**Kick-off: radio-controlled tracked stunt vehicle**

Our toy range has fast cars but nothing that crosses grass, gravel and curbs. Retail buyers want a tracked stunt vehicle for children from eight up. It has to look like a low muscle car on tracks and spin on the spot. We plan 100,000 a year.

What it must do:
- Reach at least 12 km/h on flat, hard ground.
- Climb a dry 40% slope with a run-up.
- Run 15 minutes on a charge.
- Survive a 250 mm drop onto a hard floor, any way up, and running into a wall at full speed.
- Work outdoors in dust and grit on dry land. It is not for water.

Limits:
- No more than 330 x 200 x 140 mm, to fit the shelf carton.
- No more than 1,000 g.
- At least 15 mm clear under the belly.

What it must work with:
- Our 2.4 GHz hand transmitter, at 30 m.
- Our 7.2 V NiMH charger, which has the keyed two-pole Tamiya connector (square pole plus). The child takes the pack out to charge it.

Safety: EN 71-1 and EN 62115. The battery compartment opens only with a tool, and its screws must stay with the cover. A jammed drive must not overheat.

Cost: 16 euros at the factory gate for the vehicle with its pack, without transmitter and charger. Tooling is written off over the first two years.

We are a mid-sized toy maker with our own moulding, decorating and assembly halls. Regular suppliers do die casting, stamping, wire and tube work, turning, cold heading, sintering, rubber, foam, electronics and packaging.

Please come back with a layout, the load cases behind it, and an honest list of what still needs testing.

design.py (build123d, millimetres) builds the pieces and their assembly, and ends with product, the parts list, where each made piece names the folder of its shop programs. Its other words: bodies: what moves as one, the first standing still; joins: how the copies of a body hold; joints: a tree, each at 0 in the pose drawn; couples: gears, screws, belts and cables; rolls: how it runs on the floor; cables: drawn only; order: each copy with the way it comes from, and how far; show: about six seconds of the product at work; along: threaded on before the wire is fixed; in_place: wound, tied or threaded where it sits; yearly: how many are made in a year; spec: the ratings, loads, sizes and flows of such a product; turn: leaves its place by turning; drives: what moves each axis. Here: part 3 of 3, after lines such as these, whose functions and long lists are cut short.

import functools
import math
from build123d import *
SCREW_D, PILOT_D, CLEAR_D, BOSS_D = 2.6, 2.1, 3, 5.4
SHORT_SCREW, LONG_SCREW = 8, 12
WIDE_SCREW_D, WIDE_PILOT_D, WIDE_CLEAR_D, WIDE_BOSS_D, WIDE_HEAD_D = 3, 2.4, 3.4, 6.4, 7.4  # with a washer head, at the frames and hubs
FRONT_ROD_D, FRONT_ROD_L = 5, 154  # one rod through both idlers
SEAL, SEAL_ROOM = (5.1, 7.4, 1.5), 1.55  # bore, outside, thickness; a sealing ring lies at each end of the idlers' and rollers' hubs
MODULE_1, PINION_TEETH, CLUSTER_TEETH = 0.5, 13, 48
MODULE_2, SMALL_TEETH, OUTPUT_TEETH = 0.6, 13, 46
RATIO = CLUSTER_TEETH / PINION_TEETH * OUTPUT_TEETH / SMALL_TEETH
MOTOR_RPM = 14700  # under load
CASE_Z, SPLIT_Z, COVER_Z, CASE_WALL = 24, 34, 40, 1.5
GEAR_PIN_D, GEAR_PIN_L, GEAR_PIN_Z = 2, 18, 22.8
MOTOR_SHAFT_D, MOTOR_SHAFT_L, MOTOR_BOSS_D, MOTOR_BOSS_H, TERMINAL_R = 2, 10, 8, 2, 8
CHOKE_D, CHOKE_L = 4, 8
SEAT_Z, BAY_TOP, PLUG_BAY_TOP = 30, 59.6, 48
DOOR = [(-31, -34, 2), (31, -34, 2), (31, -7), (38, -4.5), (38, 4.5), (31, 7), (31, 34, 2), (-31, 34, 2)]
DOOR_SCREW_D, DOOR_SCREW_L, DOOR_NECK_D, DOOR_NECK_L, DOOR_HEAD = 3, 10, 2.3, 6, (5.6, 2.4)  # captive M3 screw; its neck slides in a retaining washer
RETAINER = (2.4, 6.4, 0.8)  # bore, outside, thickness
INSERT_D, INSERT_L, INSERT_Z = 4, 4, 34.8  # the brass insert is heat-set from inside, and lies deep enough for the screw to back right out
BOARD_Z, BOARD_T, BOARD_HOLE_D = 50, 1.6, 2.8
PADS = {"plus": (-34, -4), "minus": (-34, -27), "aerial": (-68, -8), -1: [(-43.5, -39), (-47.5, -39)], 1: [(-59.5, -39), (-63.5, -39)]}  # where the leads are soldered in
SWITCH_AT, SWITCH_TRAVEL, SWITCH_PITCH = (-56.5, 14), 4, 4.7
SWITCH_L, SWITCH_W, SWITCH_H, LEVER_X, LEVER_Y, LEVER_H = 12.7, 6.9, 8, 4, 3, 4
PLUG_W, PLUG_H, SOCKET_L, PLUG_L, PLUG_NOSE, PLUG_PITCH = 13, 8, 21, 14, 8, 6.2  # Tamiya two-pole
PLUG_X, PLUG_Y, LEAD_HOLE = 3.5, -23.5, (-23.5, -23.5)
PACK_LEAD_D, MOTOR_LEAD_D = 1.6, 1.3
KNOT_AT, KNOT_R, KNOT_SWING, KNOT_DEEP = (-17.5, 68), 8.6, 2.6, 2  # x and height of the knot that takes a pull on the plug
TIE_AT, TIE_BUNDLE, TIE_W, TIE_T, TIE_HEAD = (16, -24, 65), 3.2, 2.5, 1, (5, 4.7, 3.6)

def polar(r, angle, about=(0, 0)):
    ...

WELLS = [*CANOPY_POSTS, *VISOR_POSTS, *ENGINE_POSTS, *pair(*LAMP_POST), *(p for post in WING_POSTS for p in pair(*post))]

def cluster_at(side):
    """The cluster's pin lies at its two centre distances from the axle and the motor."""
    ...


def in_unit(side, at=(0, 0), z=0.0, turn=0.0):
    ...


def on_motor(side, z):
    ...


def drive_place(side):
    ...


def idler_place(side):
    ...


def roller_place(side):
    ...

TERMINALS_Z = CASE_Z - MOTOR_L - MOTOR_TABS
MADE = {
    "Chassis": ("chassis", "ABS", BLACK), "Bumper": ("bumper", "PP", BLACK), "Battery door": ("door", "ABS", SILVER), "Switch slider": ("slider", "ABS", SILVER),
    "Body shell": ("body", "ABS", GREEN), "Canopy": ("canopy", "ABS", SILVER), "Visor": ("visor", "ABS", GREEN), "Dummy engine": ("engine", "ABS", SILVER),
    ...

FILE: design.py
MOTOR = f"small brushed DC motor 280, 7.2 V 10 W, {MOTOR_RPM} rpm under load, stall torque 0.022 N m, knurled shaft, clockwise with plus on the dotted terminal, with built-in thermal cut-out"  # 10 W is its greatest output
SWITCH = "slide switch SPDT, 12.7 x 6.9, 4 mm travel, lever 4"  # 3 A
BOUGHT = {
    "Motor": {"bought": MOTOR, "material": "steel", "finish": "zinc steel", "grams": 41.5},
    "Motor shaft": {"bought": MOTOR, "material": "steel", "finish": "steel", "grams": 0.3},
    "Choke": {"bought": "suppression inductor 1 uH 6 A, copper coil on a ferrite rod, sleeved", "material": "copper", "finish": "black plastic", "grams": 0.5},
    "Motor capacitor": {"bought": "ceramic disc capacitor 100 nF 50 V", "material": "ceramic", "finish": "#c07030 plastic", "grams": 0.1},
    "Aerial": {"bought": "insulated wire antenna 2.4 GHz, 31 mm", "material": "copper", "finish": "black plastic", "grams": 0.1},
    "Power switch": {"bought": SWITCH, "material": "zinc steel", "finish": "zinc steel", "grams": 1.54},
    "Switch lever": {"bought": SWITCH, "material": "pom", "finish": "black plastic", "grams": 0.3},
    "Battery pack": {"bought": "NiMH battery pack 7.2 V 0.7 Ah, six AA cells, with resettable fuse", "material": "steel", "finish": "#d8d8d8 plastic", "grams": 115},
    "Battery plug": {"bought": "Tamiya two-pole battery plug 15 A, keyed and latched", "material": "PA6", "finish": "white plastic", "grams": 2},
    "Battery socket": {"bought": "Tamiya two-pole battery socket 15 A, keyed and latched", "material": "PA6", "finish": "white plastic", "grams": 2},
    "Cable tie": {"bought": "black nylon cable tie, 2.5 wide, drawn round four leads", "material": "pa66", "finish": "black plastic", "grams": 0.3},
    "Gear pin": {"bought": f"ISO2338 {GEAR_PIN_D}x{GEAR_PIN_L}"}, "Idler washer": {"bought": f"ISO7089 M{FRONT_ROD_D}"},
    "Sealing ring": {"bought": "flat sealing ring punched from soft TPU, {} x {} x {}".format(*SEAL), "material": "TPE", "finish": "black rubber", "grams": 0.04, "flexible": True},
    "Shaft seal": {"bought": "sealing ring punched from foamed TPE, 8 x 11 x 4", "material": "TPE", "finish": "black rubber", "grams": 0.07, "flexible": True},
    "Door screw": {"bought": f"captive pan head screw M{DOOR_SCREW_D} x {DOOR_SCREW_L}, cross recess, necked to {DOOR_NECK_D}", "material": "steel", "finish": "zinc steel", "grams": 0.8,
                   "threads": [{"male": True, "d": DOOR_SCREW_D, "pitch": 0.5, "from": [0, 0, -DOOR_NECK_L], "to": [0, 0, -DOOR_SCREW_L]}]},
    "Retaining washer": {"bought": "push-on retaining washer for M3 captive screws, nylon, {} x {} x {}".format(*RETAINER), "material": "pa66", "finish": "white plastic", "grams": 0.03, "flexible": True},
    "Door insert": {"bought": f"INSERT M{DOOR_SCREW_D}x{INSERT_L}"},
    **{f"{n} screw": {"bought": f"washer-head screw for plastics {WIDE_SCREW_D} x {LONG_SCREW}, cross recess", "material": "steel", "finish": "zinc steel", "grams": 1,
                      "threads": [{"male": True, "d": WIDE_SCREW_D, "pitch": -1.35, "from": [0, 0, 0], "to": [0, 0, -LONG_SCREW]}]} for n in ("Hub", "Frame")},
    **{f"{n} screw": {"bought": f"TAPPING {SCREW_D}x{SHORT_SCREW}"} for n in ("Drive ring", "Idler ring", "Trim", "Board")},
    **{f"{n} screw": {"bought": f"TAPPING {SCREW_D}x{LONG_SCREW}"} for n in ("Cover", "Cap", "Gearbox", "Body")},
}
SIDE_NAMES = {-1: "left", 1: "right"}
UP, BELOW = [0, 0, 1], [0, 0, -1]


def copies(name, count, side=None):
    """The names of a piece's copies: all of them, or those of one side."""
    first = count * (side == 1)
    return [f"{name}-{first + n + 1}" for n in range(count)]


def one(name, side):
    return copies(name, 1, side)[0]


def put(names, way=None, travel=0):
    names = [names] if isinstance(names, str) else names
    return {"put": names, "from": way, "travel": travel} if way else {"put": names}


def spot(place, *at):
    return [round(v, 2) for v in (place * Pos(*at)).position]


def track_side(side):
    """Bodies, joins, joints, couples and sub-assemblies of one side."""
    n, out, inward = SIDE_NAMES[side], [0, side, 0], [0, -side, 0]
    of = lambda name: one(name, side)
    seals = copies("Sealing ring", 4, side)
    belt, case, cover, frame = (f"{n.capitalize()} {name}-1" for name in ("track belt", "gearbox case", "gearbox cover", "side frame"))
    hinge = lambda name, place: {"name": f"{n} {name}", "type": "hinge", "on": "chassis", "moves": f"{n} {name}", "at": spot(place, 0, 0, 0), "axis": [0, -1, 0]}
    wheel = lambda name, outer, ring, star, screw: {"group": f"{n} {name}", "steps": [put(of(outer)), put(of(star), out, 20), put(of(ring), inward, 25), put(copies(screw, 3, side), inward, 25)]}
    return {
        "bodies": {
            f"{n} drive": [*map(of, ("Output gear", "Drive wheel", "Drive sprocket ring", "Drive wheel star", "Hub screw")), *copies("Drive ring screw", 3, side)],
            f"{n} cluster": [of("Cluster gear")], f"{n} rotor": [of("Motor shaft"), of("Pinion")], f"{n} roller": [of("Roller")],
            f"{n} idler": [*map(of, ("Idler wheel", "Idler ring", "Idler star")), *copies("Idler ring screw", 3, side)]},
        "joins": [[of("Pinion"), of("Motor shaft"), "press"], [of("Drive wheel star"), of("Drive wheel"), "glue"], [of("Idler star"), of("Idler wheel"), "glue"],
                  [of("Axle cap"), "Front axle rod-1", "press"], [of("Roller pin"), frame, "press"], [of("Motor capacitor"), of("Motor"), "solder"],
                  *([choke, of("Motor"), "solder"] for choke in copies("Choke", 2, side))],
        "joints": [hinge("drive", drive_place(side)), hinge("cluster", in_unit(side, cluster_at(side), SPLIT_Z)), hinge("rotor", on_motor(side, CASE_Z)),
                   hinge("idler", idler_place(side)), hinge("roller", roller_place(side))],
        "couples": [{"follows": f"{n} cluster", "drive": f"{n} drive", "ratio": -OUTPUT_TEETH / SMALL_TEETH, "between": [of("Cluster gear"), of("Output gear")]},
                    {"follows": f"{n} rotor", "drive": f"{n} cluster", "ratio": -CLUSTER_TEETH / PINION_TEETH, "between": [of("Pinion"), of("Cluster gear")]},
                    {"follows": f"{n} idler", "drive": f"{n} drive", "between": [of("Idler wheel"), of("Drive sprocket ring")], "belt": belt},
                    {"follows": f"{n} roller", "drive": f"{n} drive", "between": [of("Roller"), of("Drive sprocket ring")], "belt": belt}],
        # 14 km/h; the peak is the stall at 7.2 V, less a fifth in the gears. With both tracks stalled the pack sags, and 0.16 is left.
        "drives": [{"joint": f"{n} drive", "by": [of("Motor"), of("Motor shaft")], "rated": 0.05, "peak": 0.23, "speed": round(6 * MOTOR_RPM / RATIO)}],
        "groups": [
            {"group": f"{n} motor", "steps": [put([of("Motor"), of("Motor shaft")]), put(of("Pinion"), out, 12), put(of("Motor capacitor"), inward, 10), put(copies("Choke", 2, side), inward, 10)]},
            {"group": f"{n} unit", "steps": [put(case), put(of("Gear pin"), out, 20), put(of("Cluster gear"), out, 20), put(of("Output gear"), out, 20), put(cover, out, 45),
                                             put(copies("Cover screw", 3, side), out, 20), put(f"@{n} motor", inward, 35), put(of("Motor cap"), inward, 25), put(copies("Cap screw", 2, side), inward, 30)]},
            {"group": f"{n} frame", "steps": [put(frame), put(seals[3], inward, 30), put(of("Roller"), inward, 30), put(seals[2], inward, 30), put(of("Roller pin"), inward, 30)]},
            wheel("idler", "Idler wheel", "Idler ring", "Idler star", "Idler ring screw"),
            wheel("wheel", "Drive wheel", "Drive sprocket ring", "Drive wheel star", "Drive ring screw")],
        "steps": [put(f"@{n} frame", UP, 60), put(copies("Frame screw", 2, side), UP, 30), put(of("Idler washer"), out, 35), put(seals[0], out, 35), put(f"@{n} idler", out, 45), put(seals[1], out, 15), put(of("Axle cap"), out, 15),
                  put(of("Shaft seal"), out, 40), put(f"@{n} wheel", out, 40), put(of("Hub screw"), out, 22), {"put": [belt], "in_place": "wound"}],  # an endless belt: it is looped round the idler and pushed on with the drive wheel
    }


LEFT, RIGHT = track_side(-1), track_side(1)
BOARD_TOP = BOARD_Z + BOARD_T


def lead(d, colour, *points, start=None, end=None):
    """A wire on the chassis through these points."""
    ways = [start or Vector(points[1]) - Vector(points[0]), *(Vector(b) - Vector(a) for a, b in zip(points, points[2:])), end or Vector(points[-1]) - Vector(points[-2])]
    return {"d": d, "finish": f"{colour} plastic", "through": [["chassis", [round(v, 2) for v in p], [round(v, 3) for v in Vector(w).normalized()]] for p, w in zip(points, ways)]}


def motor_lead(side, k, colour, fore, aft):
    """From its pad along the fore points, through the cable tie, and along the aft points to its choke. Lead 1 is plus when the track runs forward."""
    tied = [(TIE_AT[0] + x, TIE_AT[1] - side * MOTOR_LEAD_D / 2, TIE_AT[2] + (k - 0.5) * MOTOR_LEAD_D) for x in (-4, 0, 4)]
    end = spot(on_motor(side, TERMINALS_Z - CHOKE_L), side * (2 * k - 1) * TERMINAL_R, 0, 0)
    return lead(MOTOR_LEAD_D, colour, (*PADS[side][k], BOARD_TOP), *fore, *tied, *aft, end, start=UP, end=(0, side, 0))


def knot(y):
    """An overhand knot that stands over the leads' hole: a trefoil, opened at its lower front lobe."""
    for turn in range(30, 345, 15):
        swing, deep = polar(1, 3 * turn)
        x, z = polar(KNOT_R + KNOT_SWING * swing, 220 + 2 * turn, KNOT_AT)
        yield x, y + KNOT_DEEP * deep, z


def pack_leads(k, colour, pad, *to_pad):
    """The vehicle's lead from the socket to the board, and the pack's lead, whose slack lies in a loop over the plug."""
    across = 0.5 - k
    pole, beside, z = PLUG_Y + across * PLUG_PITCH, LEAD_HOLE[1] + across * PACK_LEAD_D, SEAT_Z + PLUG_H / 2
    hole, front, back = LEAD_HOLE[0], PLUG_X - SOCKET_L, PLUG_X + PLUG_L
    r, high, down = 5.9 - across * PACK_LEAD_D, PLUG_BAY_TOP - 2.2, 22.5 + 2 * across
    rise = [(hole + 1.9, pole - across, z + 2), (hole, beside + across, z + 7), (hole, beside, PLUG_BAY_TOP), (hole + 0.3, beside + 0.2, PLUG_BAY_TOP + 3.4), (hole + 3.2, beside + 1, PLUG_BAY_TOP + 8.4)]
    out = [(back + polar(6.4, a)[0], pole + (PLUG_Y - r - pole) * t, z + (high - z) * t) for a, t in ((-45, 0.15), (0, 0.5), (45, 0.85), (90, 1))]
    loop = [(*polar(r, a, (0, PLUG_Y)), high) for a in range(270, 89, -30)]
    home = [(down - x, PLUG_Y + r + y, high - drop) for x, y, drop in ((11, 0, 0), (5.5, 0, 0), (1.6, 0, 1.6), (0, 0, 5.2), (0, 1.6, 8.8), (0, 5.4 + 1.6 * (1 - k), 10.4))]
    return [lead(PACK_LEAD_D, colour, (front, pole, z), *rise, *knot(beside), *to_pad, (*PADS[pad], BOARD_TOP), start=(-1, 0, 0), end=BELOW),
            lead(PACK_LEAD_D, colour, (back, pole, z), *out, (5, PLUG_Y - r, high), *loop, *home, start=(1, 0, 0), end=(0, 1, 0))]


# 7.2 V from the NiMH pack, through the Tamiya connector and 1.6 mm leads to J1 and J2. A motor takes 1.1 A at full speed, 2.4 A on a 45% slope, and
# 4 to 4.5 A at a start or a jam: 9 A at most for both. The switch SW1 feeds U2, which makes 3.3 V, 25 mA, for the controller U1 and the radio U3,
# whose aerial is on J7. Switched off, or with no signal, both bridges brake their motors. No other brakes, and no encoders.
# Left motor: 2 A resettable fuse F1, bridge Q1 to Q6, shunt R3; red lead from J3 to the plain terminal, yellow from J4 to the dotted one.
# Right motor: fuse F2, bridge Q7 to Q12, shunt R5; white lead from J5 to the dotted terminal, black from J6 to the plain one.
# J3 and J5 are plus for forward: the motors face opposite ways, so the right one turns clockwise and the left one anticlockwise.
# U1 reads each shunt, and rests a motor for 10 s that has taken 3.2 A for 1 s; it brakes a motor before it reverses it.
# Each motor also has a thermal cut-out in its can, which works without U1.
CABLES = [
    *pack_leads(0, "red", "plus", (-30.6, -21, 66), (-33, -14, 63.6), (-34, -6.5, 58.6)), *pack_leads(1, "black", "minus", (-31.6, -26.6, 63.6), (-33.7, -27, 57.6)),
    motor_lead(-1, 0, "yellow", [(-41, -37.5, 60), (-27, -32, 66), (-6, -29.5, 65)], [(29, -20.5, 64.6), (37, -11, 65), (41, 12, 66), (50, 23, 62), (58, 22.6, 57.5)]),
    motor_lead(-1, 1, "red", [(-45, -37.5, 61), (-27, -32, 67.4), (-6, -29.5, 66.4)], [(28.5, -20, 66), (35.6, -10.5, 66), (39.5, 12, 64), (45, 22.6, 54), (51, 23, 44.5)]),
    motor_lead(1, 0, "black", [(-56.5, -38, 60), (-40, -35, 67), (-6, -31, 65)], [(45, -24.4, 68), (68, -27, 70), (86, -27.4, 67), (96, -23.6, 60)]),
    motor_lead(1, 1, "white", [(-60.5, -38, 61), (-41, -35, 68.4), (-6, -31, 66.4)], [(45, -24, 69.6), (68, -24.6, 73), (80, -23.6, 69)]),
]
product = {
    "name": "RC tracked stunt toy vehicle",  # without the transmitter and the charger that are sold with it
    "yearly": 100000,
    "pieces": {**{name: {"folder": folder, "material": material, "finish": finish} for name, (folder, material, finish) in MADE.items()}, **BOUGHT},
    "bodies": {"chassis": ["Chassis-1"], **LEFT["bodies"], **RIGHT["bodies"], "switch": ["Switch lever-1", "Switch slider-1"]},
    "joins": [*LEFT["joins"], *RIGHT["joins"], ["Power switch-1", "Receiver board-1", "solder"], ["Aerial-1", "Receiver board-1", "solder"],
              ["Switch slider-1", "Switch lever-1", "press"], ["Door insert-1", "Chassis-1", "press"], ["Battery plug-1", "Battery socket-1", "snap"]],
    "joints": [*LEFT["joints"], *RIGHT["joints"],
               {"name": "switch", "type": "slide", "on": "chassis", "moves": "switch", "at": [*SWITCH_AT, BOARD_Z - SWITCH_H], "axis": [1, 0, 0], "range": [0, SWITCH_TRAVEL]}],
    "couples": [*LEFT["couples"], *RIGHT["couples"]],
    "drives": [*LEFT["drives"], *RIGHT["drives"]],
    "rolls": {"along": [-1, 0, 0], "wheels": [["left drive", "Drive wheel-1"], ["right drive", "Drive wheel-2"]]},  # it runs on the belts, which these wheels drive
    "cables": CABLES,

    "order": [
        *LEFT["groups"], *RIGHT["groups"],
        {"group": "drive units", "steps": [put("@left unit"), put("Rear axle rod-1", [0, 1, 0], 90), put("@right unit", [0, 1, 0], 95)]},
        {"group": "board", "steps": [put("Receiver board-1"), put(["Power switch-1", "Switch lever-1"], BELOW, 10), put("Switch slider-1", BELOW, 10), put("Aerial-1", UP, 10)]},
        {"group": "body", "steps": [put("Body shell-1"), *(put(f"{name}-1", UP, 40) for name in ("Canopy", "Visor", "Dummy engine", "Left lamp pod", "Right lamp pod", "Rear spoiler")),
                                    put(copies("Trim screw", len(WELLS)), BELOW, 55)]},
        put("Chassis-1"), put("Door insert-1", UP, 30), put("Front axle rod-1", [0, 1, 0], 130), put("@drive units", UP, 60), put(copies("Gearbox screw", 4), UP, 45),
        put("@board", UP, 30), put(copies("Board screw", 2), UP, 25), {"put": ["Cable tie-1"], "in_place": "tied"},
        {"put": ["Battery socket-1"], "turn": {"at": [PLUG_X - SOCKET_L + 0.2, 0, SEAT_Z + PLUG_H], "axis": [0, 1, 0], "angle": 90}, "path": [[0, 0, 40]]},  # on the board's leads, down through its window
        *LEFT["steps"], *RIGHT["steps"],
        put("Tail trim-1", UP, 45), put("@body", UP, 50), put("Bumper-1", BELOW, 35), put(copies("Body screw", 6), BELOW, 60),
        put("Battery pack-1", BELOW, 40), {"put": ["Battery plug-1"], "path": [[PLUG_NOSE + 0.5, 0, 0], [0, 0, -20]]},  # the plug hangs on the pack's leads
        put("Retaining washer-1", BELOW, 10), {"put": ["Battery door-1"], "turn": {"at": [DOOR[0][0], 0, SEAT_Z], "axis": [0, 1, 0], "angle": 8}, "path": [[3.1, 0, -0.3], [0, 0, -20]]},
        put("Door screw-1", BELOW, 15),  # the vehicle lies on its back; the thread springs through the washer, which then keeps the screw on the door
    ],
    "show": [{"move": {"switch": SWITCH_TRAVEL}, "seconds": 0.6}, {"move": {"roll": 400}, "seconds": 2.4}, {"move": {"roll": -100}, "seconds": 2.2}, {"move": {"roll": 0}, "seconds": 1}],  # it also steers and spins on the spot
    "spec": {"size": [295, 176, 122], "grams": 800, "volts": 7.2, "watts": 15, "run_hours": 0.25, "use": "toy, outdoor"},
}
